Hello,

We sell toys and gadgets through high-street and online shops. For next season we need a tracked camera robot for children from about eight: a small "spy tank" that a phone drives over Wi-Fi, with a head that tilts and two eyes that light up. The phone shows what the robot sees and plays what it hears, in a dark room too. VGA video is enough. It should keep its link over 50 m in the open.

It lives indoors on hard floors and carpet, among dust and fluff. It must turn on the spot, clear things 8 mm high and drive at 0.15 m/s or more. The head should look at least 25° up and 50° down, go from end to end within 4 seconds, and stay where it is left without power. Children will push it by hand, and that must not break it.

To fit our box it may be 250 mm long, 180 mm wide and 200 mm high, with the head in any position. Ready to run, it should stay under 900 g.

It runs on ordinary AA cells, alkaline or rechargeable (14.5 mm across and 50.5 mm long at most), as a 9 V set like the rest of our range. One set must last 40 minutes of driving. It has to pass EN 71-1 and EN IEC 62115, so the cells must be reachable only with a tool, and the cover's fastener must not come loose as a small part.

We plan 50,000 a year. This is a cheap product, and cost decides most arguments. Our maker is a contract toy factory with plastics and rubber moulding, die casting, presswork, turning, painting, plating, printing, sewing, circuit assembly and packing, and the usual trade suppliers for motors, fasteners and electronics.

Please send us a design that we can quote tools for.

Kind regards

**Design reasoning**

**What the living-room floor asks**

The mass budget is 730 g. Adding up the pieces as drawn gives about 773 g, or 7.6 N, so I size with that. The hardest regular load is turning on the spot. With 84 mm of each track flat on the floor and a friction coefficient of 1, the floor resists with 7.6 × 84 / 4 = 160 N·mm. The tracks are 134 mm apart, so each pulls 1.2 N, or 25 mN·m at its 20.7 mm driving radius. I allow 60 mN·m for running, with friction in the gears and fluff in the tracks.

**Layout**

1. **Hull split on its centre plane.** Axle hubs, bogie posts and screw bosses all run crosswise, so they draw straight out of two side-moulded ABS halves with 2 mm walls. A top and bottom split would put every axle bore across the draw, to be divided or cored by slides. Six screws from the right close the hull.

2. **Six AA cells crosswise under the belly.** Six give 9 V. Side by side at 14.8 mm pitch they need a bay 89.6 mm long. Two rows of three, lengthwise, need 101 mm before contacts. That runs into the curved nose, where the door screw and switch sit. Crosswise, 138 g of cells lies only 23 mm above the floor.

3. **Motors one above the other.** Two size 130 motors end to end, with a gear case outside each, take 2 × 27 + 2 × 18 = 90 mm. The hull is 69 mm wide inside. Stacked 17.3 mm apart they overlap, and the drive is 68 mm wide over the collars on its covers. One gear case serves both sides, turned over.

**Tracks without a tensioner**

4. **Gearing.** Stages of 10:30, 12:32, 12:36 and 12:36 give 72:1. The motor's 9000 rpm becomes 125 rpm, or 0.27 m/s unloaded. Stalled, 4.5 mN·m × 72 × 0.9⁴ gives 0.21 N·m. At 60 mN·m the speed is 0.27 × (1 − 60/210) = 0.19 m/s. Every mesh pairs nylon with acetal. At stall the last mesh carries 210 / 9 = 23 N on 4.5 mm of face, about 35 MPa at the pinion's root (form factor 0.3); acetal yields at about 65 MPa.

5. **Axles.** These are 4 mm steel. Each runs in a sintered bronze bush near its wheel, and at its inner end in the hull or the gear case. The track pulls 18.5 mm outside the bush. Even with both runs' tension and a stalled pull together, 17 N, the stress is 17.3 × 18.5 / 6.28 = 51 MPa.

6. **Tension from the rubber.** A sprung idler would add a slide and a spring on each side. Instead the track is moulded 5.4 mm short and stretched on, which gives 3.6 N. Its slack side stays taut up to 5.5 N of pull, and the track slips on the floor at 3.8 N. A track 1.7 mm too long, or relaxed by 30%, uses that margin up, so ageing trials must set the moulded length.

7. **Rigid bogies.** Four identical bogies carry eight twin rollers, and the track's lugs run between their rims. Pivoting bogies would follow bumps better but add joints. Beyond the flat run the track rises at about 20° to the end wheels, which lets it climb edges.

**A head that a child can push**

8. **Tilt motor in the neck.** In the head it would add 10 g to a head of about 48 g, and its leads would flex. An N20 gear motor stands in the neck and turns a worm on a 24-tooth wheel: 130 / 24 = 5.4 rpm, or 32° a second. The worm's lead angle is 4.8°, so it holds unpowered as long as friction exceeds 0.08. A spur train might let the head sink.

9. **Slip clutch.** A worm that holds also breaks when forced. The wheel is therefore free on its shaft, and a 10 N spring presses it over a ridge that slips at about 0.06 N·m. That is 1.6 N at the face. The head needs less than 0.048 × 9.81 × 40 = 19 mN·m, even with all its mass at the face.

10. **One face assembly.** The face plate carries lenses, reflectors, camera and lamp board. The board slides into slots in both head shells and so holds the face. Two white lamps light the eyes; four infrared lamps serve the dark, provided the camera has no infrared filter; its specification must still say so.

**Current and cables**

- Switch, diode and a 2 A resettable fuse lie in the plus lead. Each track motor is limited to 1.1 A.
- A seven-core cable, 2.2 mm thick, runs up the neck. A curved wall keeps it off the worm wheel, a rib grips it, and slack beyond the pivot takes the tilt.
- The aerial stands in the mast, clear of motors and cells. Its lead plugs into the Wi-Fi module.
- The battery door has an M2.5 screw in a brass insert. A nylon washer grips the thread and keeps the screw on the door.

**How it is made at 50,000 a year**

- Shells, neck, bogies, door and tray: moulded ABS, drafted; fairings, head and tail cap are painted.
- Gears, rollers and worm: moulded nylon or acetal. Gear cases: nylon, because the axle runs in them.
- End wheels: nylon outside, because the hub is pressed on a knurl, and ABS inside.
- Tracks: natural rubber, moulded as closed loops.
- Windows and lenses: clear polycarbonate. Reflectors: plated ABS.
- Axles: cold-headed steel. Contacts: stamped phosphor bronze, heat-staked to the tray.
- Bought: motors, camera, Wi-Fi module, aerial, microphone, lamps, connectors, switch, bushes, pins and 51 tapping screws in four lengths.

**Order of assembly**

1. Fit bushes, idlers and bogies to each open hull half. The bogie screws go in from inside.
2. Join the gear cases round both motors, then load the gears and close the covers.
3. Lay gearbox and battery tray, with switch and main board, into the left half.
4. Screw on the left fairing with its mast and plug in the aerial.
5. Add microphone, tail lamp, tail window, tail cap, deck panel, neck and head; plug in the cables.
6. Close the right half, then fit its fairing.
7. Press on the sprockets. Struts between the gear cases take the force.
8. Stretch on the tracks, load the cells and shut the door.

Cells need one screw. To take out the gearbox, the tracks, both sprockets, the right fairing and the right hull half must come off first.

**Verdict against the brief**

- Size: met. It is 213 × 160 × 155 mm with the head level. Nose down, it reaches at most about 221 mm long and 175 mm high.
- Mass under 900 g: met by estimate, about 773 g; to be weighed.
- Clearance of 8 mm: met; 13 mm under the belly. The bogies hang inside the track loops. Climbing an 8 mm edge is to be tested.
- Speed of 0.15 m/s: met by calculation, 0.19 m/s. With cells at 1.1 V it falls to about 0.17 m/s, too close to call until the drops in diode, fuses, shunt and bridge are added up; if they exceed about 0.55 V, it falls short, and the gearing must go from 72:1 to about 60:1. Carpet is to be tested.
- Turning on the spot: met by calculation, 25 of 60 mN·m.
- Tilt: met, 30° up and 60° down in 2.8 s. Holding without power is to be tested.
- Head pushed by hand: the clutch slips in the tilt direction. Pushes sideways or against the end stops go into the shells and are to be tested.
- Robot pushed by hand: under its own weight the tracks slip at 79 mN·m on the sprocket, against 210 stalled. Pushing while pressing down loads the gears more and needs a trial.
- 9 V from AA cells: met. 40 minutes: motors 0.63 A and electronics 0.2 A use 0.55 Ah, which AA cells can give; to be tested.
- VGA: met by the camera. Sound, night picture and 50 m reach: to be tested.
- Cells behind a tool: met, by the door's screw. Captive screw: drawn, but the washer's grip isn't shown and needs a pull test. The rest of EN 71-1 and EN IEC 62115, drops included: to be tested.
- Cost: not costed.

**Weak spots, accepted or open**

- The head has about 3° of backlash and no position sensor. After the clutch slips, software must drive it to a stop to find its place.
- Nothing is sealed, so fluff can reach the axles. Open until a run in fluff shows whether the hubs need felt washers.
- A jammed track can pull 10 N, more than its tension supports, and may jump teeth. This must change: 0.36 ohm shunts instead of 0.18 would halve the pull. At 0.55 A the 0.5 A fuse in each motor's lead may no longer open, so a lasting stall must then be tested for heat.
- The mast is glued and cannot be repaired.

design.py (build123d, millimetres) builds the pieces and their assembly, and ends with product, the parts list, where each made piece names the folder of its shop programs. Its other words: bodies: what moves as one, the first standing still; joins: how the copies of a body hold; joints: a tree, each at 0 in the pose drawn; stops: copies that meet at the end of a range; couples: gears, screws, belts and cables; rolls: how it runs on the floor; springs: their two ends; cables: drawn only; order: each copy with the way it comes from, and how far; show: about six seconds of the product at work; along: threaded on before the wire is fixed; yearly: how many are made in a year; spec: the ratings, loads, sizes and flows of such a product; drives: what moves each axis; tools: tool points with their payload. Part 1 of 4:

FILE: design.py
"""A tracked Wi-Fi camera toy. The nose points to -y, and +x is the robot's own left."""

import functools
import math

from build123d import *


# ---- Moulding ----
WALL, THIN, RIB = 2.0, 1.6, 1.4
DRAFT, PIN_DRAFT = 1.0, 0.6  # degrees, on walls and on bosses, ribs and bores
PLAY, PRESS, GLUE = 0.2, 0.05, 0.1  # on the diameter of running, pressed and cemented fits; what is pressed also sits on a knurl or is shut in
GEAR_PLAY, KNURL_BITE = 0.15, 0.1  # in the bores that set a gear's centre distance; how far a hub is under the seat on which its knurl is rolled
LEAD_IN = 0.3
SCREW_D, SCREW_HEAD_D, PILOT_D, CLEAR_D, WELL_D, BOSS_D = 2.2, 4.2, 1.7, 2.4, 4.8, 4.4  # ST2.2 tapping screws
SHORT_SCREW, LONG_SCREW, BOGIE_SCREW, PILOT_L = 6.5, 9.5, 13, 8.6
SEAT, SPIGOT = 2.0, 1.0  # plastic under a screw head; how far a boss enters its mate

# ---- Running gear ----
AXLE_Y, AXLE_Z, AXLE_D = 78.5, 35.0, 4.0
TRACK_X, TRACK_W = 67.0, 25.6
BAND, TOOTH_H, BAR_H, STUD_H = 2.0, 1.0, 1.2, 0.8
BARS, TEETH_PER_BAR, BAR_W, STUD_D, STUD_PITCH = 54, 3, 3.4, 2.2, 6.5
TOOTH_ROOT, TOOTH_TIP, TRACK_NEUTRAL = 1.5, 0.75, 1.1  # once stretched, track and wheels have one pitch on the band's neutral line, this far from its inner face
# Moulded 5.4 mm short of its path, in 70 Shore A, the track has 3.6 N of tension: its slack side stays taut to 5.5 N of pull, and it slips on the floor at 3.8 N.
TRACK_GIVE = 1.0  # it is drawn as moulded, so far into each end wheel
LUG_L, LUG_W, LUG_H, SPINE_H = 4.2, 3.0, 3.2, 0.8
RAMP_Y, RAMP_R = 42.0, 50.0  # where the straight runs end, and how the stiff band bows from there
WHEEL_R, WHEEL_TEETH, WHEEL_HALF, WHEEL_GAP, WHEEL_LAND, WHEEL_TOOTH_H = 19.6, 47, 13.0, 2.0, 0.85, 1.2
WHEEL_BORE_R, WHEEL_DISH_R, WHEEL_DISH, WHEEL_HUB_D, WHEEL_FLAT = 16.3, 16.0, 1.0, 8.0, 3.4
WHEEL_SEAT, AXLE_END, HUB_X, HUB_GAP = 2.8, 76.0, 48.5, 0.3
GEAR_KNURL_D, WHEEL_KNURL_D, AXLE_STEP = 4.2, 3.5, 0.6  # the seats before knurling, and the cone that leads to each
IDLER_HEAD_X, IDLER_HEAD_D, IDLER_HEAD_H, IDLER_JOURNAL, DRIVE_AXLE_X = 26.0, 6.0, 1.4, 6.0, 15.3
BOGIE_Y, ROLLER_Y, ROLLER_D, ROLLER_W = (-29.0, 31.0), 15.3, 18.0, 5.3
ROLLER_Z = STUD_H + BAR_H + BAND + TOOTH_H + ROLLER_D / 2
ROLLER_HUB, ROLLER_HUB_D, ROLLER_BORE = 4.0, 7.4, 4.8  # half its length, its outside and its bore
RETURN_AT, RETURN_D, RETURN_X, RETURN_PIN_D = (18.7, 49.0), 9.2, (70.0, 74.3), 2.6
POST, POST_X = [(-12, 31.5, 2.5), (12, 31.5, 2.5), (12, 47.5, 2.5), (-12, 47.5, 2.5)], 56.5
CARRIER_X, PLATE_X, BOGIE_SCREWS = 59.0, 77.0, [(-5.5, 39.5), (5.5, 39.5)]
BOGIE_PEGS, BOGIE_PEG_D = [(0, 35.6), (0, 43.4)], 2.4
CARRIER = [(-13, 48, 2), (-13, 29), (-20.2, 15, 4), (-15.3, 7.6, 4), (-9.5, 14), (0, 23, 4), (9.5, 14), (15.3, 7.6, 4), (20.2, 15, 4), (13, 29), (13, 42), (21.7, 46, 2), (21.7, 51.5, 2.5), (15, 51.5, 2), (13, 48)]
CARRIER_LEDGE, GUSSETS, GUSSET = 14.2, (3.5, 10.0), [(58.5, 32), (58.5, 22.5), (60, 24), (68, 31), (68, 32)]
DISC_Z, DISC_R, DISC_TEETH, DISC_DISH_R = 37.0, 13.3, 36, 11.0
BOGIE_WINGS = [(-22.3, 48.2), (-22, 45.2), (-10, 41), (12, 41), (23, 44.3), (23, 52.8, 3.8), (15, 52.8, 3.8), (15, 48.2)]
WING_PANELS = [[(-20.8, 47.2), (-20.7, 46), (-13, 43.4), (-10, 47.2)], [(13.5, 42.8), (20.5, 45.2), (20.5, 50.5, 1.2), (17.7, 50.5, 1.2), (17.7, 46.2), (12.3, 44.6)]]
WING_RIVETS = [(1.3, (-19.8, 46.5), 0.3), (4.0, (19.0, 49.6), 0.1)]  # diameter, place, and depth under the disc's face
SHIELD = [(-5.5, 28), (-4.5, 13), (-2.8, 10.5), (2.8, 10.5), (4.5, 13), (5.5, 28)]
ROCKER = [(2.5, 17.3), (9.5, 15), (12.7, 12), (18.2, 13.5), (16.8, 23.3), (9, 27.3), (3.5, 23.3)]
ROCKER_X, ROCKER_PANEL, ROCKER_STUD, CAP_D = 75.0, [(8.5, 18), (13.5, 18.8), (14.5, 22.5), (9.5, 25)], (11.5, 21.2), 6.4
ROCKER_WEB = [(-4, 18.5), (4, 18.5), (4, 23), (8.5, 26.5), (8.5, 31), (-8.5, 31), (-8.5, 26.5), (-4, 23)]  # ties the rockers to each other and to the disc

# ---- Body halves: side outlines (y, z, corner radius), each with its half width ----
BOARD_TOP, BELLY_Z = 55.3, 13.0
HULL, HULL_X = [(-91, 63), (-79.5, BELLY_Z, 18), (62, BELLY_Z, 30), (80, 16), (80, 53), (70, BOARD_TOP), (-62, BOARD_TOP), (-78, 63)], 36.5
DRUM_R, DRUM_X, FLUTE_X, FLUTE_W, FLUTE_DEPTH, FLUTES = 19.8, 42.0, 24.5, 6.0, 1.5, (-52, -12, 28, 68)
REAR_HUB_D, REAR_HUB_X, FRONT_HUB_D, BEARING_D, HUB_GROOVE = 20.0, 53.0, 10.2, 8.0, (39.0, 2.0, 0.6)
BUSH_D, BUSH_L = 6.0, 4.0  # thin-walled sintered bush
DECK_AT, DECK_ANGLE, DECK_X, DECK_EDGE = (-84.0, 81.0), 7.0, 24.5, 3.5
DECK_NOSE, DECK_NOSE_R, DECK_END = -10.0, 8.0, 130.0  # along the deck
HOOD = [(27.5, 45), (27.5, 89), (42, 109.5, 33), (74, 109.5), (74, 45)]
TAIL_Y, TAIL_TOP = 83.5, 111.0
TAIL = [(65, 45), (65, TAIL_TOP, 1.8), (TAIL_Y, TAIL_TOP), (TAIL_Y, 45)]
RIDGE_Y, RIDGE_TOP, RIDGE_X = 66.6, 115.6, 12.5
RIDGE = [(RIDGE_Y, 100), (RIDGE_Y, RIDGE_TOP), (TAIL_Y, RIDGE_TOP), (TAIL_Y, 100)]
WING, WING_X = [(-100, 60.2), (-100.6, 71.5), (-80.5, 72.8), (-49, BOARD_TOP), (22, BOARD_TOP), (22, 51.5), (-53, 51.5), (-84, 58.7)], 47.0
WING_ROOM = [(-98, 62.1), (-98.5, 69.6), (-81, 70.7), (-57, 57.4), (-57, 54.6), (-84, 61)]
WING_PLAN = [(-2, -104), (23, -104), (WING_X, -88.5, 6), (WING_X, 30), (-2, 30)]
BLOCK, BLOCK_X = [(-98.2, 66), (-92.5, 46.5), (-75, 46.5), (-75, 66)], 29.0
CHIN = [(-90.2, 52), (-84.6, 22), (-70, 22), (-70, 52)]
CHIN_FRONT, BEAD_W, BEAD_H = [(0, 52), (0, 25), (20.3, 26.2, 8), (24.3, 42, 20), (24.5, 52)], 4.3, 0.9
BEAD_COVE, BEAD_EDGE, WING_EDGE = 2.2, 0.7, 0.6
LEDGES = [([(-44, 46), (-44, 63), (-38, 66.4), (-1.4, 66.4), (-5, 46)], 29.5), ([(-43.5, 46), (-43.5, 60.5), (-2.5, 60.5), (-5, 46)], 33.0)]
FINS, FIN_END, FIN_X = [(-86.3, 54.0), (-84.4, 46.5)], -66.0, 47.0
FIELD, RELIEF = [(-81, 71), (11, 83), (17.5, 78), (2, 66), (2, 52), (-60, 52)], 0.6
POCKETS, POCKET_FIRST, POCKET_PITCH, POCKET_L, POCKET_H = 5, 2.5, 17.5, 9.0, (-8.8, -4.4)
TROUGH, TROUGH_X, FLANGE_X, PLATE_H, PLATE_SEAM = (0.5, 114.5), 17.2, 20.0, (-2.05, -4.75), 63.0
BODY_SCREWS = [((1.3, 76), DECK_X), ((-10, 73.2), DECK_X), ((52.5, 94.3), DECK_X), ((-83.5, 65.5), WING_X), ((74, 64), DECK_X), ((-55, 40.5), HULL_X)]
MIC_Z, MIC_Y, MIC_D, MIC_H, MIC_HOLE_D = 53.8, -91.3, 6.0, 2.7, 2.0
TAIL_LAMP_AT, TAIL_OPENING = (72.5, 111.2), (19.8, 62.0, 105.0)
WINDOW_LENS, WINDOW_X = [(63.6, 109.7), (65, 115.2), (66.5, 115.2), (66.5, 109.7)], 12.0
WINDOW_FIELD_X, WINDOW_DOME_D, WINDOW_DOME_Y = 4.2, 4.0, 62.5
WINDOW_FOOT, WINDOW_FOOT_X = [(64.6, 110), (64.6, 107.3), (62, 107.3), (62, 106), (66, 106), (66, 110)], 10.0
AERIAL_HOLE, LEAD_HOLE_D = (26.0, 59.5), (4.0, 4.6, 6.0)  # the aerial's plug passes the stem, the fairing and the hull

# ---- Fairings: y, then x and z of the ridge, the crease and the middle of the dome, and x at the foot ----
FAIRING_Z, FAIRING_WALL = 55.0, 1.8
FAIRING = [(-4, (43.5, 61.7), (43.9, 57.2), (45.6, 56.4), 46.8), (22, (38, 78.3), (38.5, 73.4), (45.8, 65.6), 49.6), (47, (31.8, 89.6), (32.8, 89), (44.6, 74.5), 51.2)]
FAIRING_NOSE = [(-3.1, FAIRING_Z), (-1.2, 65.5)]
FAIRING_BACK = [(DECK_X, 81.3, FAIRING_Z), (DECK_X, 70, 89), (50.4, 73.9, 59)]
FAIRING_NOTCH, FAIRING_NOTCH_X = [(24, FAIRING_Z - 1), (42, 59), (90, 59), (90, FAIRING_Z - 1)], 36.7
FAIRING_SCREWS = [(42.0, 9.0), (42.0, 51.0)]
TONGUES, TONGUE_T, TONGUE_Z, TONGUE_X = (16.0, 38.0), 1.2, (55.4, 62.0), 22.0  # they enter the deck's side and take a knock on the mast

# ---- Mast ----
MAST_AT, SOCKET_D, SOCKET_Z = (40.3, 26.0), 12.6, (67.5, 76.0)
STEM_D, STEM_SPIGOT_D, STEM_GRIP, STEM_BORE, AERIAL_D, AERIAL_L = 11.5, 9.4, 3.0, 5.2, 5.0, 30.0
SLEEVE_Z, SLEEVE_D, SLEEVE_SEAT = (86.5, 130.3), (19.0, 15.6), 3.0
SLEEVE_HOLE_D, SLEEVE_HOLE_TOP, SLEEVE_HOLE_PITCH = 1.4, 126.3, (4.0, 3.5)

# ---- Tail cap ----
CAP_X, CAP_Z, CAP_TOP, CAP_Y, CAP_RIM, CAP_DISH = 24.0, 58.3, 108.3, (96.2, 103.4), 2.0, 2.0
CAP_PAD, CAP_RIBS, CAP_STUD_D, CAP_STUD_AT = (19.0, 19.0), 8, 6.0, (17.0, 18.2)
CAP_CORNER, CAP_EDGE, CREST_EDGE = 3.0, 0.7, 1.4
CAP_HOOKS = (TAIL_OPENING[1] + 1.1, TAIL_OPENING[2] - 1.1)
CAP_WEB_X, CAP_WEB_T = 18.0, 1.0

# ---- Neck: a rib's lower edge runs from its front point to its rear point (y, z) ----
NECK_FRONT = [(-76.2, 79.2), (-76.2, 83), (-76.5, 86.5), (-77.2, 90), (-78.3, 93.4), (-79.6, 96.8), (-81, 100.2), (-82.4, 103.6), (-83.8, 107), (-85.3, 110.4)]
NECK_REAR = [(-30.5, 84.8), (-32, 89.3), (-34, 93.7), (-36.3, 98), (-38.7, 102.3), (-41.2, 106.6), (-43.7, 110.9), (-46.2, 115), (-48.6, 119), (-51, 123)]
NECK_COLLAR, NECK_TOP, NECK_X, NECK_GROOVE, NECK_WALL = ((-93.5, 122), (-56, 134)), 117.4, 15.0, 1.0, 2.5
NECK_PAD = (6.0, 56.5, 15.3, 1.2)  # from and to along the deck, half width, height
NECK_SCREW, FOOT_SCREWS, FOOT_BOSS_X = (-83.5, 114.0), (4.0, 58.0), 8.5
NECK_SCREW_L = 8  # the upper one ends close behind the collar's skin
PIVOT, TILT_UP, TILT_DOWN = (-72.0, 125.0), 30, 60
KNUCKLE_R, KNUCKLE_X, TRUNNION_X = 14.5, 11.0, 16.0
GUARD_R, GUARD_ARC, CABLE_R, CABLE_D, CABLE_GRIP_D, CABLE_PORT_Y = (8.3, 9.3), (100, 250), 11.0, 2.2, 2.0, -79.0  # the head cable's channel round the worm wheel
KNUCKLE_BACK = [(-72, 111), (-72, PIVOT[1] + KNUCKLE_R), (-54.2, 135, 7), (-54.2, 111)]

# ---- Head: rows of y, half width, crown and chin of the egg, share of the eye barrels, bridge above and below ----
HEAD_Z, HEAD_WALL, HEAD_FULL = 138.0, 1.8, {1: 3.0, -1: 3.3}
HEAD = [(-112, 38, 16, 16.5, 1, 4.6, 14), (-106, 38, 16, 16.5, 1, 10, 15.2), (-100, 38.2, 16, 18.5, 0.97, 13.3, 16), (-93, 38.6, 16.3, 19.8, 0.8, 15.2, 16.2), (-85, 39, 16.8, 20.3, 0.52, 16, 16.2), (-76, 39.2, 17, 20.4, 0.2, 16, 16.2)]
HEAD_WAIST, HEAD_BACK, HEAD_BACK_FULL = (-68, 39.2, 17, 20.3), -25.6, 2.65
EYE_X, BARREL_R, BROW = 21.5, 16.5, (-96.0, -90.5)
FACE_Y, FACE_R, FACE_T = -109.3, 80.0, 2.0
LENS_D, LENS_FLANGE_D, CAMERA_Z, CAMERA_HOLE_D, INFRARED = 18.2, 19.6, 134.0, 5.0, [(11.8, 145.0), (9.7, 140.2)]
EAR_Y, EAR_R, EAR_X, EAR_RING_R, EAR_NOTCHES, EAR_NOTCH_W, EAR_NOTCH_X = -66.0, 10.8, (40.3, 43.2), 4.6, (30, 90, 150), 2.0, 39.4
BAND_H, BAND_RISE = 5.3, [(-17, 4), (-12, 10), (12, 10), (17, 4)]
VENT_Y, VENT_X, VENT_W, GROOVE_Y, BROW_SLOT_Y = (-92.0, -68.0), (2.45, 3.25), 1.1, (-99.8, -59.0), (-105.3, -102.0)
HEAD_WINDOW, HEAD_WINDOW_Y, HEAD_LAMP_Y = (12.0, 6.0), -27.9, -32.1
HEAD_SCREWS = [(30.3, -89.5), (23.0, -47.0)]
THROAT, THROAT_X, SHAFT_NOTCH_Y = (-97.2, -33.5), 16.3, -64.0  # the opening that the neck swings in; its ends are the tilt's stops
COLLAR_WALL, COLLAR_DEPTH, COLLAR_GAP, KEY_W = 1.2, 4.9, (120, 228), 2.4  # centres and clocks a lens and its reflector; open toward the infrared lamps
REFLECTOR_FOOT_R = 4.6  # the plated ring that bears on the face board
CAMERA_Y, CAMERA_BOARD, CAMERA_SCREW = -99.3, (13.0, 17.0, 1.0), 6.1
FACE_BOARD_Y, FACE_BOARD_T, FACE_BOARD_X, FACE_BOARD_Z, FACE_SCREW = -95.0, 1.2, 27.0, (127.5, 148.5), (9.0, 131.0)

# ---- Tilt drive ----
WORM_MODULE, WORM_PITCH_D, WORM_L, TILT_TEETH, TILT_WHEEL_W = 0.6, 7.2, 9.0, 24, 3.0
WORM_Y = PIVOT[0] + (WORM_PITCH_D + WORM_MODULE * TILT_TEETH) / 2
N20, N20_SHAFT, N20_FLAT, N20_FACE_Z = (12.0, 10.0, 24.0), (3.0, 10.0), 1.0, 119.5  # N20 gear motor, 3 mm D shaft
TILT_SHAFT_D, TILT_SHAFT_X, TILT_SHAFT_FLATS, SADDLE_PRESS = 4.0, 20.3, 2.8, 0.08
CLUTCH_X, CLUTCH_D, CLUTCH_T, DETENT, DETENT_PITCH = 2.5, 9.6, 2.0, 0.7, 60
SPRING_D, SPRING_WIRE, SPRING_L, SPRING_FREE, SPRING_COILS = 6.4, 0.7, 7.0, 10.0, 4
RETAINER_D, RETAINER_T, RETAINER_GROOVE_D, RETAINER_MOUTH = 7.0, 0.6, 3.2, 2.8  # DIN 6799 E-clip
RETAINER_X = -TILT_WHEEL_W / 2 - SPRING_L

# ---- Track drive: the left train; the right one is the same, turned over ----
MODULE, SHIFT, BACKLASH = 0.5, 0.3, 0.12
STAGES = [(10, 30), (12, 32), (12, 36), (12, 36)]  # pinion and wheel, from the motor on: 72 to 1
STAGE_ANGLES = (50.0, 150.0, 222.0, 163.0)  # from each wheel to its pinion
LAYER_X, LAYER_PITCH, GEAR_W, OUTPUT_W = 16.0, 3.0, 2.5, 4.5
GEAR_RECESS_D, GEAR_RECESS = 5.0, 1.4  # takes the boss of the gear's pin
MOTOR, MOTOR_NOSE, MOTOR_TAIL, MOTOR_SHAFT = (20.0, 15.0, 25.0), (6.0, 1.6), (10.0, 2.0), (2.0, 9.5)  # size 130 can motor
CASE = [(36.9, 17.4, 4), (70, 17.4, 10), (91, 24.5, 9), (91, 45.5, 9), (70, 52.6, 10), (36.9, 52.6, 4)]
CASE_X, COVER_X, CASE_PEG = 13.55, 30.0, (53.5, 35.0)
PIN_D, GEAR_PIN_X, GEAR_PIN_L, PINION_L = 2.0, 14.5, 16, 4.0
CASE_POSTS, COVER_POSTS = [(41.6, 47.9), (71.0, 23.0)], [(40.3, 49.2), (71.0, 21.2)]

# ---- Battery bay and main board ----
CELL_D, CELL_L, CELL_Z, CELL_FIRST, CELL_PITCH, CELLS = 14.3, 50.3, 22.8, -47.0, 14.8, 6  # AA (IEC R6), 14.5 x 50.5 at most
BAY_X, BAY_Y, BAY_NOSE, BAY_Z, BAY_ROOF, BAY_SHELF = 27.8, (-54.8, 34.8), -66.6, BELLY_Z, 30.3, 16.7  # the side walls stop the contacts before they take a set
TRAY_FLANGE, DOOR_T, DOOR_RIM, DOOR_RIM_TOP, DOOR_SCREW = (33.5, 15.7, 17.2), 2.2, 1.8, 18.8, (0.0, -61.3)
DOOR_TABS, TAB_W, TAB_T, TAB_END, DOOR_SWING = (-7.5, 7.5), 10.0, 2.0, 40.0, 17  # the tabs lie on a sill of the tray
DOOR_THREAD, DOOR_SCREW_L, DOOR_HEAD_D, INSERT_D, INSERT_L, INSERT_Z = 2.5, 10, 5.0, 3.5, 4, 21.4  # ISO 7045 M2.5 in a brass insert
KEEPER_D, KEEPER_T = 4.5, 0.5  # a retaining washer grips the thread, and meets the door once the screw has left the insert
CONTACT_T, CONTACT_W, CONTACT_R, CONTACT_BENDS, CONTACT_TIP, CONTACT_FOOT_X, CONTACT_PEG = 0.3, 6.0, 0.6, (98.0, 35.0), 3.0, 18.0, (21.3, 2.0)
CONTACT_HOLE_D, STAKE_HEAD = 2.1, (3.2, 0.8)
SWITCH_AT, SWITCH_Z, SWITCH_HOLES, SWITCH_TRAVEL, SWITCH_KNOB, FINGER_W = (16.0, -61.3), 24.3, 15.0, 3.0, 10.0, 14.0  # panel slide switch with ears
MAIN_BOARD, MAIN_BOARD_Z, MAIN_BOARD_T = (27.0, -48.0, 28.0), 37.6, 1.6
BOARD_SCREWS = [(x, y) for x in (-13.0, 13.0) for y in (-43.5, 23.5)]
RADIO, RADIO_AT = (18.0, 19.2, 3.2), (3.0, -14.0)  # ESP32-S3-WROOM-1U
PLUG_PITCH, PLUG_H, PLUG_HOLE_D = 2.0, 8.0, 0.75  # JST PH
PLUG_TAIL = 3.4  # the solder tails of JST PH and XH headers
BATTERY_PLUG_AT, BATTERY_PLUG_PITCH, BATTERY_PLUG_H, BATTERY_PLUG_HOLE_D = (-20.5, -43.5), 2.5, 9.8, 1.0  # JST XH
PLUGS = {"left motor": (-4.5, 23.5), "right motor": (4.5, 23.5), "tilt motor": (20.0, -43.0), "microphone": (20.0, -30.0), "tail lamp": (20.0, 14.0)}
HEAD_CORES = ("+5V", "GND", "USB_N", "USB_P", "EYES", "NIGHT", "STATUS")
LOW_PLUG_Z = 129.2  # the tails of the face board's lower plugs stand clear of the plated reflectors
HEAD_PLUG_AT, FACE_PLUG_AT, FACE_LAMP_PLUG_AT, HEAD_PLUG_PINS = (0.0, -43.5), (0.0, 144.0), (-18.5, LOW_PLUG_Z), len(HEAD_CORES)
CAMERA_CORES, CAMERA_PLUG_AT = HEAD_CORES[:4], (18.5, LOW_PLUG_Z)


# ---- Sketches and features ----
def sin(degrees):
    return math.sin(math.radians(degrees))


def cos(degrees):
    return math.cos(math.radians(degrees))


def tan(degrees):
    return math.tan(math.radians(degrees))


def polar(r, degrees, about=(0, 0)):
    return (about[0] + r * cos(degrees), about[1] + r * sin(degrees))


def outline(corners, inset=0.0):
    """A sketch through corners (u, v) or (u, v, radius), moved in by inset."""
    points = [Vector(*c[:2]) for c in corners]
    sense = math.copysign(1, sum(a.cross(b).Z for a, b in zip(points, points[1:] + points[:1])))
    turns = []
    for k, corner in enumerate(corners):
        a, b = (points[k] - points[k - 1]).normalized(), (points[(k + 1) % len(points)] - points[k]).normalized()
        at = points[k] + Vector(-a.Y - b.Y, a.X + b.X) * (sense * inset / (1 + a.dot(b)))
        radius = corner[2] - math.copysign(1, sense * a.cross(b).Z) * inset if len(corner) > 2 else 0
        half = a.get_angle(b) / 2
        turns.append([at - a * radius * tan(half), at + (b - a).normalized() * radius * (1 / cos(half) - 1), at + b * radius * tan(half)] if radius > 0.3 else [at])
    edges = []
    for turn, following in zip(turns, turns[1:] + turns[:1]):
        edges += [Edge.make_three_point_arc(*turn)] if len(turn) == 3 else []
        edges.append(Edge.make_line(turn[-1], following[0]))
    return Face(Wire(edges))


def rect(u0, u1, v0, v1, radius=0.0):
    return [(u, v, radius) if radius else (u, v) for u, v in ((u0, v0), (u1, v0), (u1, v1), (u0, v1))]


def moved(corners, du, dv=0.0):
    return [(c[0] + du, c[1] + dv, *c[2:]) for c in corners]


def flipped(corners):
    return [(-c[0], *c[1:]) for c in corners]


def turned(corners, degrees, about=(0, 0)):
    return [(about[0] + c[0] * cos(degrees) - c[1] * sin(degrees), about[1] + c[0] * sin(degrees) + c[1] * cos(degrees), *c[2:]) for c in corners]


def across(axis, at):
    """The sketch plane across an axis: its u and v are (y, z), (x, z) or (x, y)."""
    return {"x": Plane.YZ.offset(at), "y": Plane.XZ.offset(-at), "z": Plane.XY.offset(at)}[axis]


WAY = {"x": Vector(1, 0, 0), "y": Vector(0, 1, 0), "z": Vector(0, 0, 1)}


def pad(sketch, axis, start, end, slope=0.0, inset=0.0, edge=0.0):
    """A sketch extruded from start to end; it narrows by the draft slope, and its far edge may be rounded."""
    face = across(axis, start) * (outline(sketch, inset) if isinstance(sketch, list) else sketch)
    way = WAY[axis] * math.copysign(1, end - start)
    solid = extrude(face, abs(end - start), dir=way, mode=Mode.PRIVATE, clean=False).solid()
    if slope:
        solid = solid.draft([f for f in solid.faces() if abs(f.normal_at().dot(way)) < 0.5], Plane(face.center(), z_dir=way), slope)
    if edge:
        solid = solid.fillet(edge, solid.faces().sort_by(Axis((0, 0, 0), way))[-1].edges())
    return solid


def spun(profile, axis="z", at=(0, 0)):
    """A profile of (radius, place along the axis) revolved about the axis through at."""
    sketch = Plane.XZ * outline([(c[0], -c[1] if axis == "y" else c[1], *c[2:]) for c in profile])
    return across(axis, 0).location * Pos(*at) * revolve(sketch, Axis.Z, mode=Mode.PRIVATE).solid()


def peg(d, axis, at, start, end, slope=PIN_DRAFT):
    """A round boss or bore, d across at its end and wider by the draft at its start."""
    return spun([(0, start), (d / 2 + abs(end - start) * tan(slope), start), (d / 2, end), (0, end)], axis, at)


def bore(d, axis, at, start, end):
    """A straight pin hole with a lead-in at its start."""
    return spun([(0, start), (d / 2 + LEAD_IN, start), (d / 2, start + math.copysign(LEAD_IN, end - start)), (d / 2, end), (0, end)], axis, at)


def pilot(axis, at, start, end):
    """The cored hole of a tapping screw, with draft and a lead-in."""
    taper = abs(end - start) * tan(PIN_DRAFT)
    r = PILOT_D / 2 + min(taper / 2, 0.05)
    return spun([(0, start), (r + LEAD_IN, start), (r, start + math.copysign(LEAD_IN, end - start)), (r - taper, end), (0, end)], axis, at)


def ring(outer_d, inner_d, axis, at, start, end):
    return spun([(inner_d / 2, start), (outer_d / 2, start), (outer_d / 2, end), (inner_d / 2, end)], axis, at)


def rib(corners, axis, root, tip):
    """A rib with the given outline at its tip, thicker toward its root."""
    return pad(corners, axis, root, tip, PIN_DRAFT, -abs(tip - root) * tan(PIN_DRAFT))


def deck(along, above=0.0):
    """(y, z) of a place measured along the sloping deck and above it."""
    return turned([(along, above)], DECK_ANGLE, DECK_AT)[0]


def on_deck(corners):
    return turned(corners, DECK_ANGLE, DECK_AT)


def serrated(radius, teeth, height, land):
    """A disc with straight-sided teeth; the first gap lies on +u."""
    step, half = 360 / teeth, math.degrees(land / 2 / radius)
    return [polar(r, k * step + a) for k in range(teeth) for r, a in ((radius - height, -half), (radius - height, half), (radius, step / 2 - half), (radius, step / 2 + half))]


def involute(teeth, module, shift, backlash):
    """The sketch of a 20 degree spur gear; the first tooth lies on +u."""
    pitch = module * teeth / 2
    base, tip, root = pitch * cos(20), pitch + module * (1 + shift), pitch - module * (1.25 - shift)
    rolled = lambda r: math.degrees(math.tan(a := math.acos(min(base / r, 1))) - a)
    half = lambda r: math.degrees((module * (math.pi / 2 + 2 * shift * tan(20)) - backlash / 2) / (2 * pitch)) + rolled(pitch) - rolled(r)
    radii, edges = (max(base, root), (2 * max(base, root) + tip) / 3, tip), []
    for k in range(teeth):
        at, following = 360 * k / teeth, 360 * (k + 1) / teeth
        rising, falling = [polar(r, at - half(r)) for r in radii], [polar(r, at + half(r)) for r in radii[::-1]]
        gap = [falling[-1], *([polar(root, at + half(root)), polar(root, following - half(root))] if root < base else []), polar(radii[0], following - half(radii[0]))]
        edges += [Edge.make_three_point_arc(*rising), Edge.make_line(rising[-1], falling[0]), Edge.make_three_point_arc(*falling), *map(Edge.make_line, gap, gap[1:])]
    return Face(Wire(edges))


def d_shape(d, flat):
    """The sketch of a round with one flat, flat from the centre, on +u."""
    side = math.sqrt(d * d / 4 - flat * flat)
    return Face(Wire([Edge.make_three_point_arc((flat, side), (-d / 2, 0), (flat, -side)), Edge.make_line((flat, -side), (flat, side))]))


def screw_well(axis, at, mouth, parting):
    """The well of a screw, its clearance hole, and the recess that takes the other half's boss."""
    way = math.copysign(1, mouth - parting)
    seat, recess = parting + way * (SPIGOT + SEAT), parting + way * SPIGOT
    return [peg(WELL_D, axis, at, mouth, seat, 0.55), peg(CLEAR_D, axis, at, seat, recess, 0), peg(BOSS_D + PLAY, axis, at, parting, recess, 6)]


# ---- Body ----
DECK = [(deck(DECK_NOSE)[0], 58), (*deck(DECK_NOSE), DECK_NOSE_R), deck(DECK_END), (deck(DECK_END)[0], 45), (-80, 45), (-80, 58)]


def chin_front(inset):
    """The U-shaped field under the bumper, as seen from ahead."""
    return pad([(-6, 52), (-6, CHIN_FRONT[1][1] - 0.35), *CHIN_FRONT[2:]], "y", -130, -60, inset=inset)


def block(inset):
    solid = pad(BLOCK, "x", 0, BLOCK_X - inset, DRAFT, inset)
    return solid.fillet(5 - inset, [solid.faces().sort_by(Axis.X)[-1].edges().sort_by(Axis.Z)[0]])


def wing(inset):
    """The bumper, which runs back into the running board; its upper edge is rounded."""
    plan = pad(WING_PLAN, "z", 45, 80, inset=inset)
    if inset:
        return pad(WING_ROOM, "x", 0, WING_X + 1, DRAFT, inset - WALL) & plan
    solid = (pad(WING, "x", 0, WING_X + 1, DRAFT) & plan).solid()
    top = solid.faces().sort_by(Axis.Z)[-1]
    return solid.fillet(WING_EDGE, [edge for edge in top.edges() if edge.center().X > 1 and edge.center().Y < WING[-1][0] - 1])


def bead_edges(solid, face):
    """The U of a face across the nose: all its edges but those on the top and on the centre plane."""
    box = solid.bounding_box()
    return [edge for edge in face.edges() if edge.center().X > box.min.X + 1 and edge.center().Z < box.max.Z - 1]


def chin(inset):
    solid = (pad(moved(CHIN, 0 if inset else -BEAD_H), "x", 0, HULL_X, DRAFT, inset) & chin_front(inset)).solid()
    return solid if inset else solid.fillet(BEAD_EDGE, bead_edges(solid, solid.faces().sort_by(Axis.Y)[0]))


def body_bulk(inset):
    """The shapes that a body half is made of; with an inset, the room inside it."""
    rounded = lambda r: max(r - inset, 0)
    return [
        pad(HULL, "x", 0, HULL_X - inset, DRAFT, inset),
        spun([(0, 0), (DRUM_R - inset, 0), (DRUM_R - inset - 0.4, FLUTE_X - inset), *([(DRUM_R - inset * 1.6 - 0.4, FLUTE_X - inset)] if inset else []), (DRUM_R - inset * 1.6 - 0.7, DRUM_X - inset, 1), (0, DRUM_X - inset)], "x", (AXLE_Y, AXLE_Z)),
        pad(DECK, "x", 0, DECK_X - inset, DRAFT, inset, rounded(DECK_EDGE)),
        pad(HOOD, "x", 0, DECK_X - inset, DRAFT, inset, rounded(DECK_EDGE)),
        pad(TAIL, "x", 0, DECK_X - inset, DRAFT, inset, rounded(1)),
        pad(RIDGE, "x", 0, RIDGE_X - inset, DRAFT, inset, rounded(1)),
        wing(inset),
        block(inset),
        chin(inset),
        *[pad(ledge, "x", 0, x - inset, DRAFT, inset, rounded(0.6)) for ledge, x in LEDGES],
        *[pad(moved(POST, y), "x", HULL_X - 6, POST_X - inset, DRAFT, inset) for y in BOGIE_Y],
    ]


def chin_panel():
    """What the U-shaped bead leaves sunk inside it; a cove rises from its floor to the bead."""
    room = ((chin_front(BEAD_W - BEAD_COVE) & pad(rect(-130, -80, 0, BLOCK[1][1]), "x", 0, HULL_X)) - pad(CHIN, "x", -1, HULL_X, DRAFT, -tan(DRAFT))).solid()
    return room.fillet(BEAD_COVE, bead_edges(room, room.faces().sort_by(Axis.Y)[-1]))


def body_openings():
    """The trough in the deck, the battery bay, the microphone's port, and the ways to the tail, its window and its cap."""
    return [
        pad(rect(TAIL[0][0] - 6, TAIL[0][0] + 6, 47, 107), "x", 0, DECK_X - WALL, DRAFT),
        peg(MIC_HOLE_D, "y", (0, MIC_Z), -100, MIC_Y - 2, 0),
        pad(on_deck(rect(*TROUGH, -3, 0.2)), "x", 0, TROUGH_X, DRAFT, -0.3),
        pad(rect(BAY_NOSE - THIN - 0.1, TAB_END + 0.1, BELLY_Z - 1, BELLY_Z + 3), "x", 0, BAY_X + THIN + 0.2, PIN_DRAFT, -0.3),
        pad(rect(WINDOW_FOOT[0][0] - 0.15, RIDGE_Y + 3, 105, RIDGE_TOP - WALL), "x", 0, RIDGE_X - WALL, PIN_DRAFT),
        pad(rect(WINDOW_LENS[0][0], RIDGE_Y + 0.15, WINDOW_LENS[0][1] - 0.3, RIDGE_TOP + 1), "x", 0, WINDOW_X + PLAY, PIN_DRAFT),
        pad(rect(TAIL_Y - 4, TAIL_Y + 0.5, *TAIL_OPENING[1:]), "x", 0, TAIL_OPENING[0], DRAFT),
    ]


@functools.cache
def body_half():
    """What both halves of the body share, on the +x side."""
    with BuildPart() as half:
        add(body_bulk(0))
        add(chin_panel(), mode=Mode.SUBTRACT)
        # The sunk field and the five pockets on the deck's side, and the drum's flutes
        field = pad(FIELD, "x", DECK_X - RELIEF, DECK_X + 1).cut(*body_bulk(0)[6:], body_bulk(0)[0])
        pockets = [pad(on_deck(rect(s, s + POCKET_L, *POCKET_H, 0.8)), "x", DECK_X - RELIEF, DECK_X + 1) for s in (POCKET_FIRST + k * POCKET_PITCH for k in range(POCKETS))]
        flute = [(DRUM_R - 0.8 - FLUTE_DEPTH, -FLUTE_W / 2), (DRUM_R + 2, -FLUTE_W / 2 - 1), (DRUM_R + 2, FLUTE_W / 2 + 1), (DRUM_R - 0.8 - FLUTE_DEPTH, FLUTE_W / 2)]
        add([field, *pockets, *[pad(turned(flute, a, (AXLE_Y, AXLE_Z)), "x", DRUM_X + 1, FLUTE_X, DRAFT) for a in FLUTES]], mode=Mode.SUBTRACT)
        add(body_bulk(WALL), mode=Mode.SUBTRACT)
        add(body_openings(), mode=Mode.SUBTRACT)
        # Hubs, with the fins that brace the front one
        add([
            peg(FRONT_HUB_D, "x", (-AXLE_Y, AXLE_Z), HULL_X - 1, HUB_X),
            peg(BEARING_D, "x", (-AXLE_Y, AXLE_Z), HULL_X - 1, IDLER_HEAD_X + PLAY),
            rib(rect(-AXLE_Y - 5.2, -AXLE_Y, AXLE_Z - 3, AXLE_Z + 3), "x", HULL_X - 1.5, IDLER_HEAD_X + 1) & pad(HULL, "x", 0, HULL_X, DRAFT, WALL / 2),
            *[rib(rect(y, FIN_END, z - 0.55, z + 0.55), "x", HULL_X - 1, FIN_X) for y, z in FINS],
            rib(rect(-AXLE_Y - 0.55, -AXLE_Y + 0.55, AXLE_Z, 59), "x", HULL_X - 1, FIN_X - 1),
            rib(rect(-AXLE_Y, -AXLE_Y + 10, AXLE_Z - 0.55, AXLE_Z + 0.55), "x", HULL_X - 1, FIN_X - 1),
            spun([(REAR_HUB_D / 2 - 1.8, DRUM_X - 1), (REAR_HUB_D / 2, DRUM_X - 1), (REAR_HUB_D / 2 - 0.2, REAR_HUB_X), (REAR_HUB_D / 2 - 1.6, REAR_HUB_X)], "x", (AXLE_Y, AXLE_Z)),
            *[rib(turned(rect(REAR_HUB_D / 2 - 1, REAR_HUB_D / 2 + 0.6, -1, 1), a, (AXLE_Y, AXLE_Z)), "x", DRUM_X - 1, REAR_HUB_X - 0.5) for a in range(-12, 348, 60)],
            peg(BUSH_D + 2 * WALL, "x", (AXLE_Y, AXLE_Z), DRUM_X - 1, HUB_X),
            peg(BEARING_D, "x", (AXLE_Y, AXLE_Z), DRUM_X - 1, COVER_X + THIN + 0.1),
        ])
        # Seats of the gearbox, the battery tray, the deck plates, the tail lamp, the microphone and the fairing
        add([
            peg(3, "x", CASE_PEG, HULL_X - 1, COVER_X + THIN + 0.1),
            *[rib(rect(y, y + 24, TRAY_FLANGE[2] + 0.15, TRAY_FLANGE[2] + 0.15 + RIB), "x", HULL_X - 1, BAY_X + THIN + 0.4) for y in (-54, 8)],
            rib(on_deck(rect(-3, TROUGH[1] + 4, PLATE_H[1] - 1.1, PLATE_H[1] + 0.15)), "x", DECK_X - 1, TROUGH_X),
            *[rib(on_deck(rect(s, s + RIB, PLATE_H[1], -1.6)), "x", DECK_X - 1.7, TROUGH_X) for s in (-1.3 - RIB, TROUGH[1] + 2.3)],
            *[rib(rect(TAIL_LAMP_AT[0] - 1.6, TAIL_LAMP_AT[0] + 2, low, high), "x", x - 1.5, 0) for low, high, x in ((TAIL_LAMP_AT[1] - 3, TAIL_TOP - 1.2, DECK_X), (TAIL_TOP - 1.5, RIDGE_TOP - 1, RIDGE_X))],
            *[rib(rect(MIC_Y - 1.7 - 0.6 * s, MIC_Y + MIC_H + 1.4, MIC_Z + s * 2.2 - 0.6, MIC_Z + s * 2.2 + 0.6), "x", BLOCK_X - 1.5, 0) for s in (1, -1)],
            pad(rect(FAIRING_SCREWS[1][1] - 6, FAIRING_SCREWS[1][1] + 6, WING[5][1] + 0.6, BOARD_TOP - 0.6), "x", HULL_X - 1, WING_X - 1.5, DRAFT),
        ])
        add([
            *[bore(BUSH_D - PRESS, "x", (y, AXLE_Z), HUB_X, HUB_X - BUSH_L) for y in (-AXLE_Y, AXLE_Y)],
            peg(AXLE_D + 3 * PLAY, "x", (-AXLE_Y, AXLE_Z), HUB_X - 1, IDLER_HEAD_X + IDLER_JOURNAL),
            peg(AXLE_D + GEAR_PLAY, "x", (-AXLE_Y, AXLE_Z), IDLER_HEAD_X + IDLER_JOURNAL, IDLER_HEAD_X),
            pad(rect(-AXLE_Y - FRONT_HUB_D / 2 - 0.5, -AXLE_Y - FRONT_HUB_D / 2 + HUB_GROOVE[2], AXLE_Z - HUB_GROOVE[1] / 2, AXLE_Z + HUB_GROOVE[1] / 2), "x", HUB_X, HUB_GROOVE[0], PIN_DRAFT),
            peg(AXLE_D + 3 * PLAY, "x", (AXLE_Y, AXLE_Z), COVER_X, HUB_X - 1),
            *[peg(CLEAR_D, "x", (y + dy, z), POST_X - 3, POST_X + 1, 0) for y in BOGIE_Y for dy, z in BOGIE_SCREWS],
            *[bore(BOGIE_PEG_D + PLAY, "x", (y + dy, z), POST_X, POST_X - 3) for y in BOGIE_Y for dy, z in BOGIE_PEGS],
            *[pad(rect(y - TONGUE_T / 2 - 0.1, y + TONGUE_T / 2 + 0.1, *TONGUE_Z), "x", DECK_X + 0.2, TONGUE_X - 0.2, PIN_DRAFT, -0.15) for y in TONGUES],
            *[pad([(x - CLEAR_D / 2, y - CLEAR_D / 2, 1.1), (WING_X + 1, y - CLEAR_D / 2 - 0.15), (WING_X + 1, y + CLEAR_D / 2 + 0.15), (x - CLEAR_D / 2, y + CLEAR_D / 2, 1.1)], "z", 50, 56) for x, y in FAIRING_SCREWS],
            spun([(0, -4), (1.6, -4), (1.6, -0.1), (2, -0.1), (2, 1.1), (1.6, 1.1), (1.6, 4), (0, 4)], "y", (0, TAIL_LAMP_AT[1])).moved(Pos(0, TAIL_LAMP_AT[0] - 0.3, 0)),
            spun([(0, -100), (MIC_HOLE_D / 2, -100), (MIC_HOLE_D / 2, MIC_Y - 0.1), (MIC_D / 2 + 0.1, MIC_Y - 0.1), (MIC_D / 2 + 0.1, MIC_Y + MIC_H + 0.1), (2.2, MIC_Y + MIC_H + 0.1), (2.2, MIC_Y + 6), (0, MIC_Y + 6)], "y", (0, MIC_Z)),
        ], mode=Mode.SUBTRACT)
    return half.part


def make_body_left():
    with BuildPart() as body:
        add(body_half())
        add([peg(BOSS_D, "x", at, x - 1, -SPIGOT, 0.55) for at, x in BODY_SCREWS])
        add([pilot("x", at, -SPIGOT, PILOT_L - SPIGOT) for at, x in BODY_SCREWS], mode=Mode.SUBTRACT)
        add(peg(LEAD_HOLE_D[2], "x", AERIAL_HOLE, DECK_X - 3, DECK_X + 1, 0), mode=Mode.SUBTRACT)
    return body.part


def make_body_right():
    with BuildPart() as body:
        add(body_half().mirror(Plane.YZ))
        add([peg(WELL_D + 2, "x", at, 1 - x, 0, 0.55) for at, x in BODY_SCREWS])
        y, z = BODY_SCREWS[3][0]
        add(rib(rect(y - 2.2, y + 2.2, WING_ROOM[-1][1] - 0.2, z - 2), "x", 1.5 - WING_X, WALL - BLOCK_X - 0.2))  # ties the bumper's boss to its floor
        add([cut for at, x in BODY_SCREWS for cut in screw_well("x", at, -x - 1, 0)], mode=Mode.SUBTRACT)
    return body.part


# ---- Fairings and mast ----
def fairing_bulk(inset):
    """The left fairing as a solid; with an inset, the room under it, open toward the deck and the running board."""
    inner, foot = DECK_X + 0.05 - inset, FAIRING_Z - inset

    def section(y, ridge, crease, middle, x):
        ridge, crease, middle = (ridge[0] - 0.7 * inset, ridge[1] - 1.15 * inset), (crease[0] - 0.85 * inset, crease[1] - 0.95 * inset), (middle[0] - 0.95 * inset, middle[1] - 0.7 * inset)
        corners = [(x - inset, foot), (inner, foot), (inner + 0.01 * (ridge[1] - foot), ridge[1] + 0.4), ridge, crease]
        return across("y", y) * Face(Wire([*map(Edge.make_line, corners, corners[1:]), Edge.make_three_point_arc(crease, middle, corners[0])]))

    back = Vector(FAIRING_BACK[0])
    normal = (Vector(FAIRING_BACK[1]) - back).cross(Vector(FAIRING_BACK[2]) - back).normalized()
    with BuildPart(mode=Mode.PRIVATE) as bulk:
        loft([section(*row) for row in FAIRING])
        extrude(section(*FAIRING[-1]), 40, dir=WAY["y"])
        split(bisect_by=Plane(back - normal * inset, z_dir=normal), keep=Keep.BOTTOM)
        (y0, z0), (y1, z1) = FAIRING_NOSE
        split(bisect_by=Plane((0, y0 + inset, z0), z_dir=(0, z1 - z0, y0 - y1)), keep=Keep.TOP)
    return bulk.part


def fairing_notch():
    return pad(FAIRING_NOTCH, "x", FAIRING_NOTCH_X, TRACK_X)


@functools.cache
def fairing():
    with BuildPart() as shell:
        add(fairing_bulk(0))
        add([fairing_bulk(FAIRING_WALL), fairing_notch()], mode=Mode.SUBTRACT)
        for at in FAIRING_SCREWS:
            foot = BOARD_TOP - at[0] * tan(DRAFT) + 0.05
            add(peg(BOSS_D, "z", at, 90, foot) & fairing_bulk(FAIRING_WALL / 2))
            add(pilot("z", at, foot, foot + 7.6), mode=Mode.SUBTRACT)
        for y in TONGUES:  # each on the foot of a rib
            plan = rect(TONGUE_X, DECK_X + 7, y - TONGUE_T / 2, y + TONGUE_T / 2)
            add([rib(plan, "z", 92, TONGUE_Z[0]) & fairing_bulk(FAIRING_WALL / 2) & fairing_bulk(0), rib(plan, "z", *TONGUE_Z[::-1])])
    return shell.part


def make_fairing_left():
    with BuildPart() as shell:
        add(fairing())
        core = fairing_bulk(FAIRING_WALL / 2)
        add(peg(SOCKET_D, "z", MAST_AT, 60, SOCKET_Z[1], DRAFT) - core)
        add(peg(SOCKET_D + 1.4, "z", MAST_AT, 85, SOCKET_Z[0] - THIN, DRAFT) & fairing_bulk(FAIRING_WALL / 4))
        grip = SOCKET_Z[1] - STEM_GRIP
        add([bore(STEM_SPIGOT_D + GLUE, "z", MAST_AT, SOCKET_Z[1], grip), peg(STEM_SPIGOT_D - 0.8, "z", MAST_AT, grip, SOCKET_Z[0], 2), peg(STEM_D + 0.4, "z", MAST_AT, 90, SOCKET_Z[1], DRAFT), peg(LEAD_HOLE_D[1], "z", MAST_AT, SOCKET_Z[0], SOCKET_Z[0] - 3, 0)], mode=Mode.SUBTRACT)
    return shell.part


def make_fairing_right():
    with BuildPart() as shell:
        add(fairing().mirror(Plane.YZ))
    return shell.part


SLEEVE_BORE = SLEEVE_D[0] - 2 * THIN - 0.2

def make_mast_stem():
    foot, (sleeve, _) = SOCKET_Z[0] + 0.5, SLEEVE_Z
    with BuildPart() as stem:
        spigot, flange = STEM_SPIGOT_D / 2, (SLEEVE_BORE - GLUE) / 2
        add(spun([(STEM_BORE / 2 + 0.5, foot), (spigot - 0.5, foot), (spigot - 0.35, SOCKET_Z[1] - STEM_GRIP + 0.1), (spigot, SOCKET_Z[1] - STEM_GRIP + 0.4), (spigot, SOCKET_Z[1]), (STEM_D / 2 - 0.15, SOCKET_Z[1]), (STEM_D / 2, sleeve), (flange, sleeve), (flange, sleeve + SLEEVE_SEAT - LEAD_IN),
                  (flange - LEAD_IN, sleeve + SLEEVE_SEAT), (AERIAL_D / 2 + LEAD_IN, sleeve + SLEEVE_SEAT), ((AERIAL_D + GLUE) / 2, sleeve + SLEEVE_SEAT - LEAD_IN), ((AERIAL_D + GLUE) / 2, sleeve), (LEAD_HOLE_D[0] / 2, sleeve), (LEAD_HOLE_D[0] / 2, sleeve - THIN), (STEM_BORE / 2 + 0.2, sleeve - THIN)]))
    return stem.part


def sleeve_room():
    (low, high), r = SLEEVE_Z, SLEEVE_BORE / 2
    return spun([(0, low - 20), (r, low - 20), (r, low + SLEEVE_SEAT), (r - 0.5, low + SLEEVE_SEAT), (SLEEVE_D[1] / 2 - THIN, high - THIN), (0, high - THIN)])


def make_mast_sleeve():
    (low, high), (wide, narrow) = SLEEVE_Z, SLEEVE_D
    with BuildPart() as sleeve:
        add(spun([(0, low - 0.4), (wide / 2, low + 0.1, 0.5), (narrow / 2, high - 0.3, 1), (0, high + 0.2)]))
        add(sleeve_room(), mode=Mode.SUBTRACT)
        holes = [(x * SLEEVE_HOLE_PITCH[0], SLEEVE_HOLE_TOP - row * SLEEVE_HOLE_PITCH[1]) for row in range(5) for x in ((-0.5, 0.5) if row % 2 else (-1, 0, 1))]
        add([peg(SLEEVE_HOLE_D, "y", at, -wide, wide, 0) for at in holes], mode=Mode.SUBTRACT)
    return sleeve.part


# ---- Tail ----
CAP_FACE = Plane((0, sum(CAP_Y) / 2, (CAP_Z + CAP_TOP) / 2), x_dir=(-1, 0, 0), z_dir=(0, CAP_TOP - CAP_Z, CAP_Y[0] - CAP_Y[1]))


def cap_relief(sketch, low, high):
    """A relief on the cap's leaning back, drawn along y."""
    return extrude(Pos(0, low, 0) * (CAP_FACE * sketch), high - low, dir=WAY["y"], mode=Mode.PRIVATE)


def cap_bulk(inset):
    """The box, whose roof falls toward its leaning back, and the crest on it."""
    front = TAIL_Y + 0.05

    def section(y):
        taper, fall = (y - front) * tan(DRAFT), (y - front) * (TAIL_TOP - CAP_TOP) / (CAP_Y[1] - front)
        return across("y", y) * outline(rect(taper - CAP_X, CAP_X - taper, CAP_Z + taper, TAIL_TOP - fall, CAP_CORNER), inset)

    box = loft([section(front), section(110)], mode=Mode.PRIVATE).solid().split(CAP_FACE.offset(-inset), keep=Keep.BOTTOM)
    side = [(front - 9, 100), (CAP_Y[1] - 2.6, 100), (CAP_Y[1] - 1, CAP_TOP - 0.8), (94, RIDGE_TOP - 0.6, 22), (front - 9, RIDGE_TOP + 0.2)]
    crest = (pad(rect(-RIDGE_X, RIDGE_X, 98, 125), "y", front, 110, DRAFT, inset) & pad(side, "x", -30, 30, inset=inset)).solid()
    if inset:
        return [box, crest]
    shoulders = [edge for edge in crest.edges() if abs(edge.center().X) > 1 and edge.center().Y > front + 1 and edge.center().Z > CAP_TOP]
    return [rounded_end(box, CAP_EDGE), crest.fillet(CREST_EDGE, shoulders)]


def rounded_end(solid, radius):
    """With the edges of its rearmost face rounded."""
    return solid.fillet(radius, solid.faces().sort_by(Axis.Y)[-1].edges())


def cap_hook_notches():
    return [pad(rect(s * (TAIL_OPENING[0] - 0.2), s * 40, TAIL_Y - WALL - 0.55, TAIL_Y + 0.05), "z", CAP_HOOKS[0] - 3, CAP_HOOKS[1] + 3) for s in (1, -1)]


def make_tail_cap():
    wide, high = CAP_X - CAP_RIM - 0.4, (CAP_TOP - CAP_Z) / 2 - CAP_RIM
    with BuildPart() as cap:
        add(cap_bulk(0))
        add([room & cap_relief(outline(rect(-40, 40, -40, 40)), -40, -CAP_DISH - WALL) for room in cap_bulk(WALL)], mode=Mode.SUBTRACT)
        add(cap_relief(outline(rect(-wide, wide, -high, high, 1.5)), -CAP_DISH, 1), mode=Mode.SUBTRACT)
        # Four trapezoids with studs, and the ribbed pad between them
        for angle, reach, stud in ((0, wide, CAP_STUD_AT[0]), (90, high, CAP_STUD_AT[1]), (180, wide, CAP_STUD_AT[0]), (270, high, CAP_STUD_AT[1])):
            add(cap_relief(outline(turned([(reach + 0.5, -8.4), (reach + 0.5, 8.4), (reach - 9, 4, 0.8), (reach - 9, -4, 0.8)], angle)), -CAP_DISH - 0.5, -0.7))
            add(rounded_end(cap_relief(Pos(*polar(stud, angle)) * Face(Wire.make_circle(CAP_STUD_D / 2 - 0.3)), -1, 0.4).solid(), CAP_EDGE))
        half, step = CAP_PAD[0] / 2, CAP_PAD[1] / CAP_RIBS
        add(cap_relief(outline(rect(-half, half, -CAP_PAD[1] / 2, CAP_PAD[1] / 2)), -CAP_DISH - 0.5, -0.3))
        add([cap_relief(outline(rect(-half, half, v, v + step / 2)), -0.5, 0.2) for v in (step * (k + 0.25) - CAP_PAD[1] / 2 for k in range(CAP_RIBS))])
        add(cap_relief(outline(rect(-half, half, -CAP_PAD[1] / 2, CAP_PAD[1] / 2), WALL), -CAP_DISH - WALL - 1, -WALL - 0.3), mode=Mode.SUBTRACT)
        # Hooks that the body halves close on, each tied by a web to the cap's floor or roof
        x = TAIL_OPENING[0]
        for z, wall in zip(CAP_HOOKS, (CAP_Z, TAIL_TOP)):
            root = CAP_Y[0] + (CAP_Y[1] - CAP_Y[0]) * (z - CAP_Z) / (CAP_TOP - CAP_Z) - CAP_DISH - 1
            add([rib(rect(s * (x - 3.5), s * (x + 2.3), z - 0.6, z + 0.6), "y", root, TAIL_Y - WALL - 2.6) for s in (1, -1)])
            add([rib(rect(s * CAP_WEB_X - CAP_WEB_T / 2, s * CAP_WEB_X + CAP_WEB_T / 2, z, wall), "y", root, TAIL_Y) & cap_bulk(WALL / 2)[0] for s in (1, -1)])
        add(cap_hook_notches(), mode=Mode.SUBTRACT)
    return cap.part


def make_tail_window():
    (y0, z0), (y1, z1) = WINDOW_LENS[:2]
    with BuildPart() as window:
        add(pad(WINDOW_LENS, "x", 0, WINDOW_X, PIN_DRAFT))
        add(pad(WINDOW_FOOT, "x", 0, WINDOW_FOOT_X, PIN_DRAFT))
        add([peg(0.7, "x", (y0 + (y1 - y0) * k + 0.1, z0 + (z1 - z0) * k), 0, WINDOW_X - 1) for k in (0.25, 0.5, 0.75)])
        # The ribs end at a plain field, whose dome lies before the lamp
        add(pad([(y0 - 0.4, z0 + 0.3), (y1 - 0.5, z1 - 0.3), (y1 + 0.5, z1 - 0.3), (y1 + 0.5, z0 + 0.3)], "x", 0, WINDOW_FIELD_X, PIN_DRAFT))
        mirror(about=Plane.YZ)
        add(spun([(0, WINDOW_DOME_Y), (WINDOW_DOME_D / 2, WINDOW_DOME_Y, 1.8), (WINDOW_DOME_D / 2, y1), (0, y1)], "y", (0, (z0 + z1) / 2)))
    return window.part


PANEL_SPAN, PANEL_TOP = (PLATE_SEAM + 0.35, TROUGH[1] + 2), -0.8
CHEVRONS, CHEVRON_L, CHEVRON_X = (71.5, 85.5, 99.5), 11.5, 12.0


def panel_room(inset):
    return pad(rect(-TROUGH_X + 0.3, TROUGH_X - 0.3, PANEL_SPAN[0], TROUGH[1] - 0.6), "z", PLATE_H[1] - 1, PANEL_TOP - inset, inset=inset)


def make_deck_panel():
    """Built flat, y along the deck."""
    with BuildPart() as panel:
        add(pad(rect(-FLANGE_X, FLANGE_X, *PANEL_SPAN), "z", PLATE_H[1] + 0.35, PLATE_H[0] - 0.4))
        add(pad(rect(-TROUGH_X + 0.3, TROUGH_X - 0.3, PANEL_SPAN[0], TROUGH[1] - 0.6), "z", PLATE_H[0] - 0.4, PANEL_TOP, 3))
        add(panel_room(1.8), mode=Mode.SUBTRACT)
        for s in CHEVRONS:
            arrow = pad([(0, s), (CHEVRON_X, s + CHEVRON_L), (0, s + CHEVRON_L - 3), (-CHEVRON_X, s + CHEVRON_L)], "z", PANEL_TOP - 0.5, PANEL_TOP + 2)
            add(arrow & pad([(s - 1, PANEL_TOP - 1), (s - 1, PANEL_TOP + 1.3), (s + CHEVRON_L, PANEL_TOP + 0.1), (s + CHEVRON_L, PANEL_TOP - 1)], "x", -20, 20))
    return panel.part


# ---- Neck ----
def neck_section(place, inset):
    """Half of the neck's oval, at a place counted in ribs."""
    fronts, rears, k = [*NECK_FRONT, NECK_COLLAR[0]], [*NECK_REAR, NECK_COLLAR[1]], max(min(int(place), len(NECK_FRONT) - 1), 0)
    front, rear = (Vector(0, *line[k]) + (Vector(0, *line[k + 1]) - Vector(0, *line[k])) * (place - k) for line in (fronts, rears))
    along = (rear - front).normalized()
    oval = Edge.make_ellipse((rear - front).length / 2 - inset * 1.1, NECK_X - inset, Plane((front + rear) / 2, x_dir=along, z_dir=along.cross(WAY["x"])), 0, 180)
    return Face(Wire([oval, Edge.make_line(oval @ 1, oval @ 0)]))


def knuckle(inset):
    """The round head of the neck, which houses the worm gear."""
    return [spun([(0, 0), (KNUCKLE_R - inset, 0), (KNUCKLE_R - inset - 0.2, KNUCKLE_X - inset, 2.6 - inset), (0, KNUCKLE_X - inset)], "x", PIVOT), pad(KNUCKLE_BACK, "x", 0, KNUCKLE_X - inset, DRAFT, inset + 0.15, 2.4 - inset)]


def neck_top(inset):
    return Plane((0, 0, NECK_TOP - inset), z_dir=(tan(DRAFT), 0, 1))


def trunnion_bore(more=0.0):
    """Narrowest at its outer end, so that the tilt shaft's bearings lie far apart."""
    return peg(TILT_SHAFT_D + GEAR_PLAY + more, "x", PIVOT, KNUCKLE_X - THIN - 0.6, TRUNNION_X)


def cable_port():
    return peg(2 * CABLE_D, "z", (0, CABLE_PORT_Y), PIVOT[1] + 8.5, PIVOT[1] + 17, 0)


@functools.cache
def neck_room(inset):
    with BuildPart(mode=Mode.PRIVATE) as room:
        loft([neck_section(place, inset) for place in (-1.2, 1, 3, 5, 7, 9, 10)])
        split(bisect_by=neck_top(inset - NECK_GROOVE), keep=Keep.BOTTOM)
    return room.part


def foot_screws():
    return [deck(s, PLATE_H[1] - 3) for s in FOOT_SCREWS]
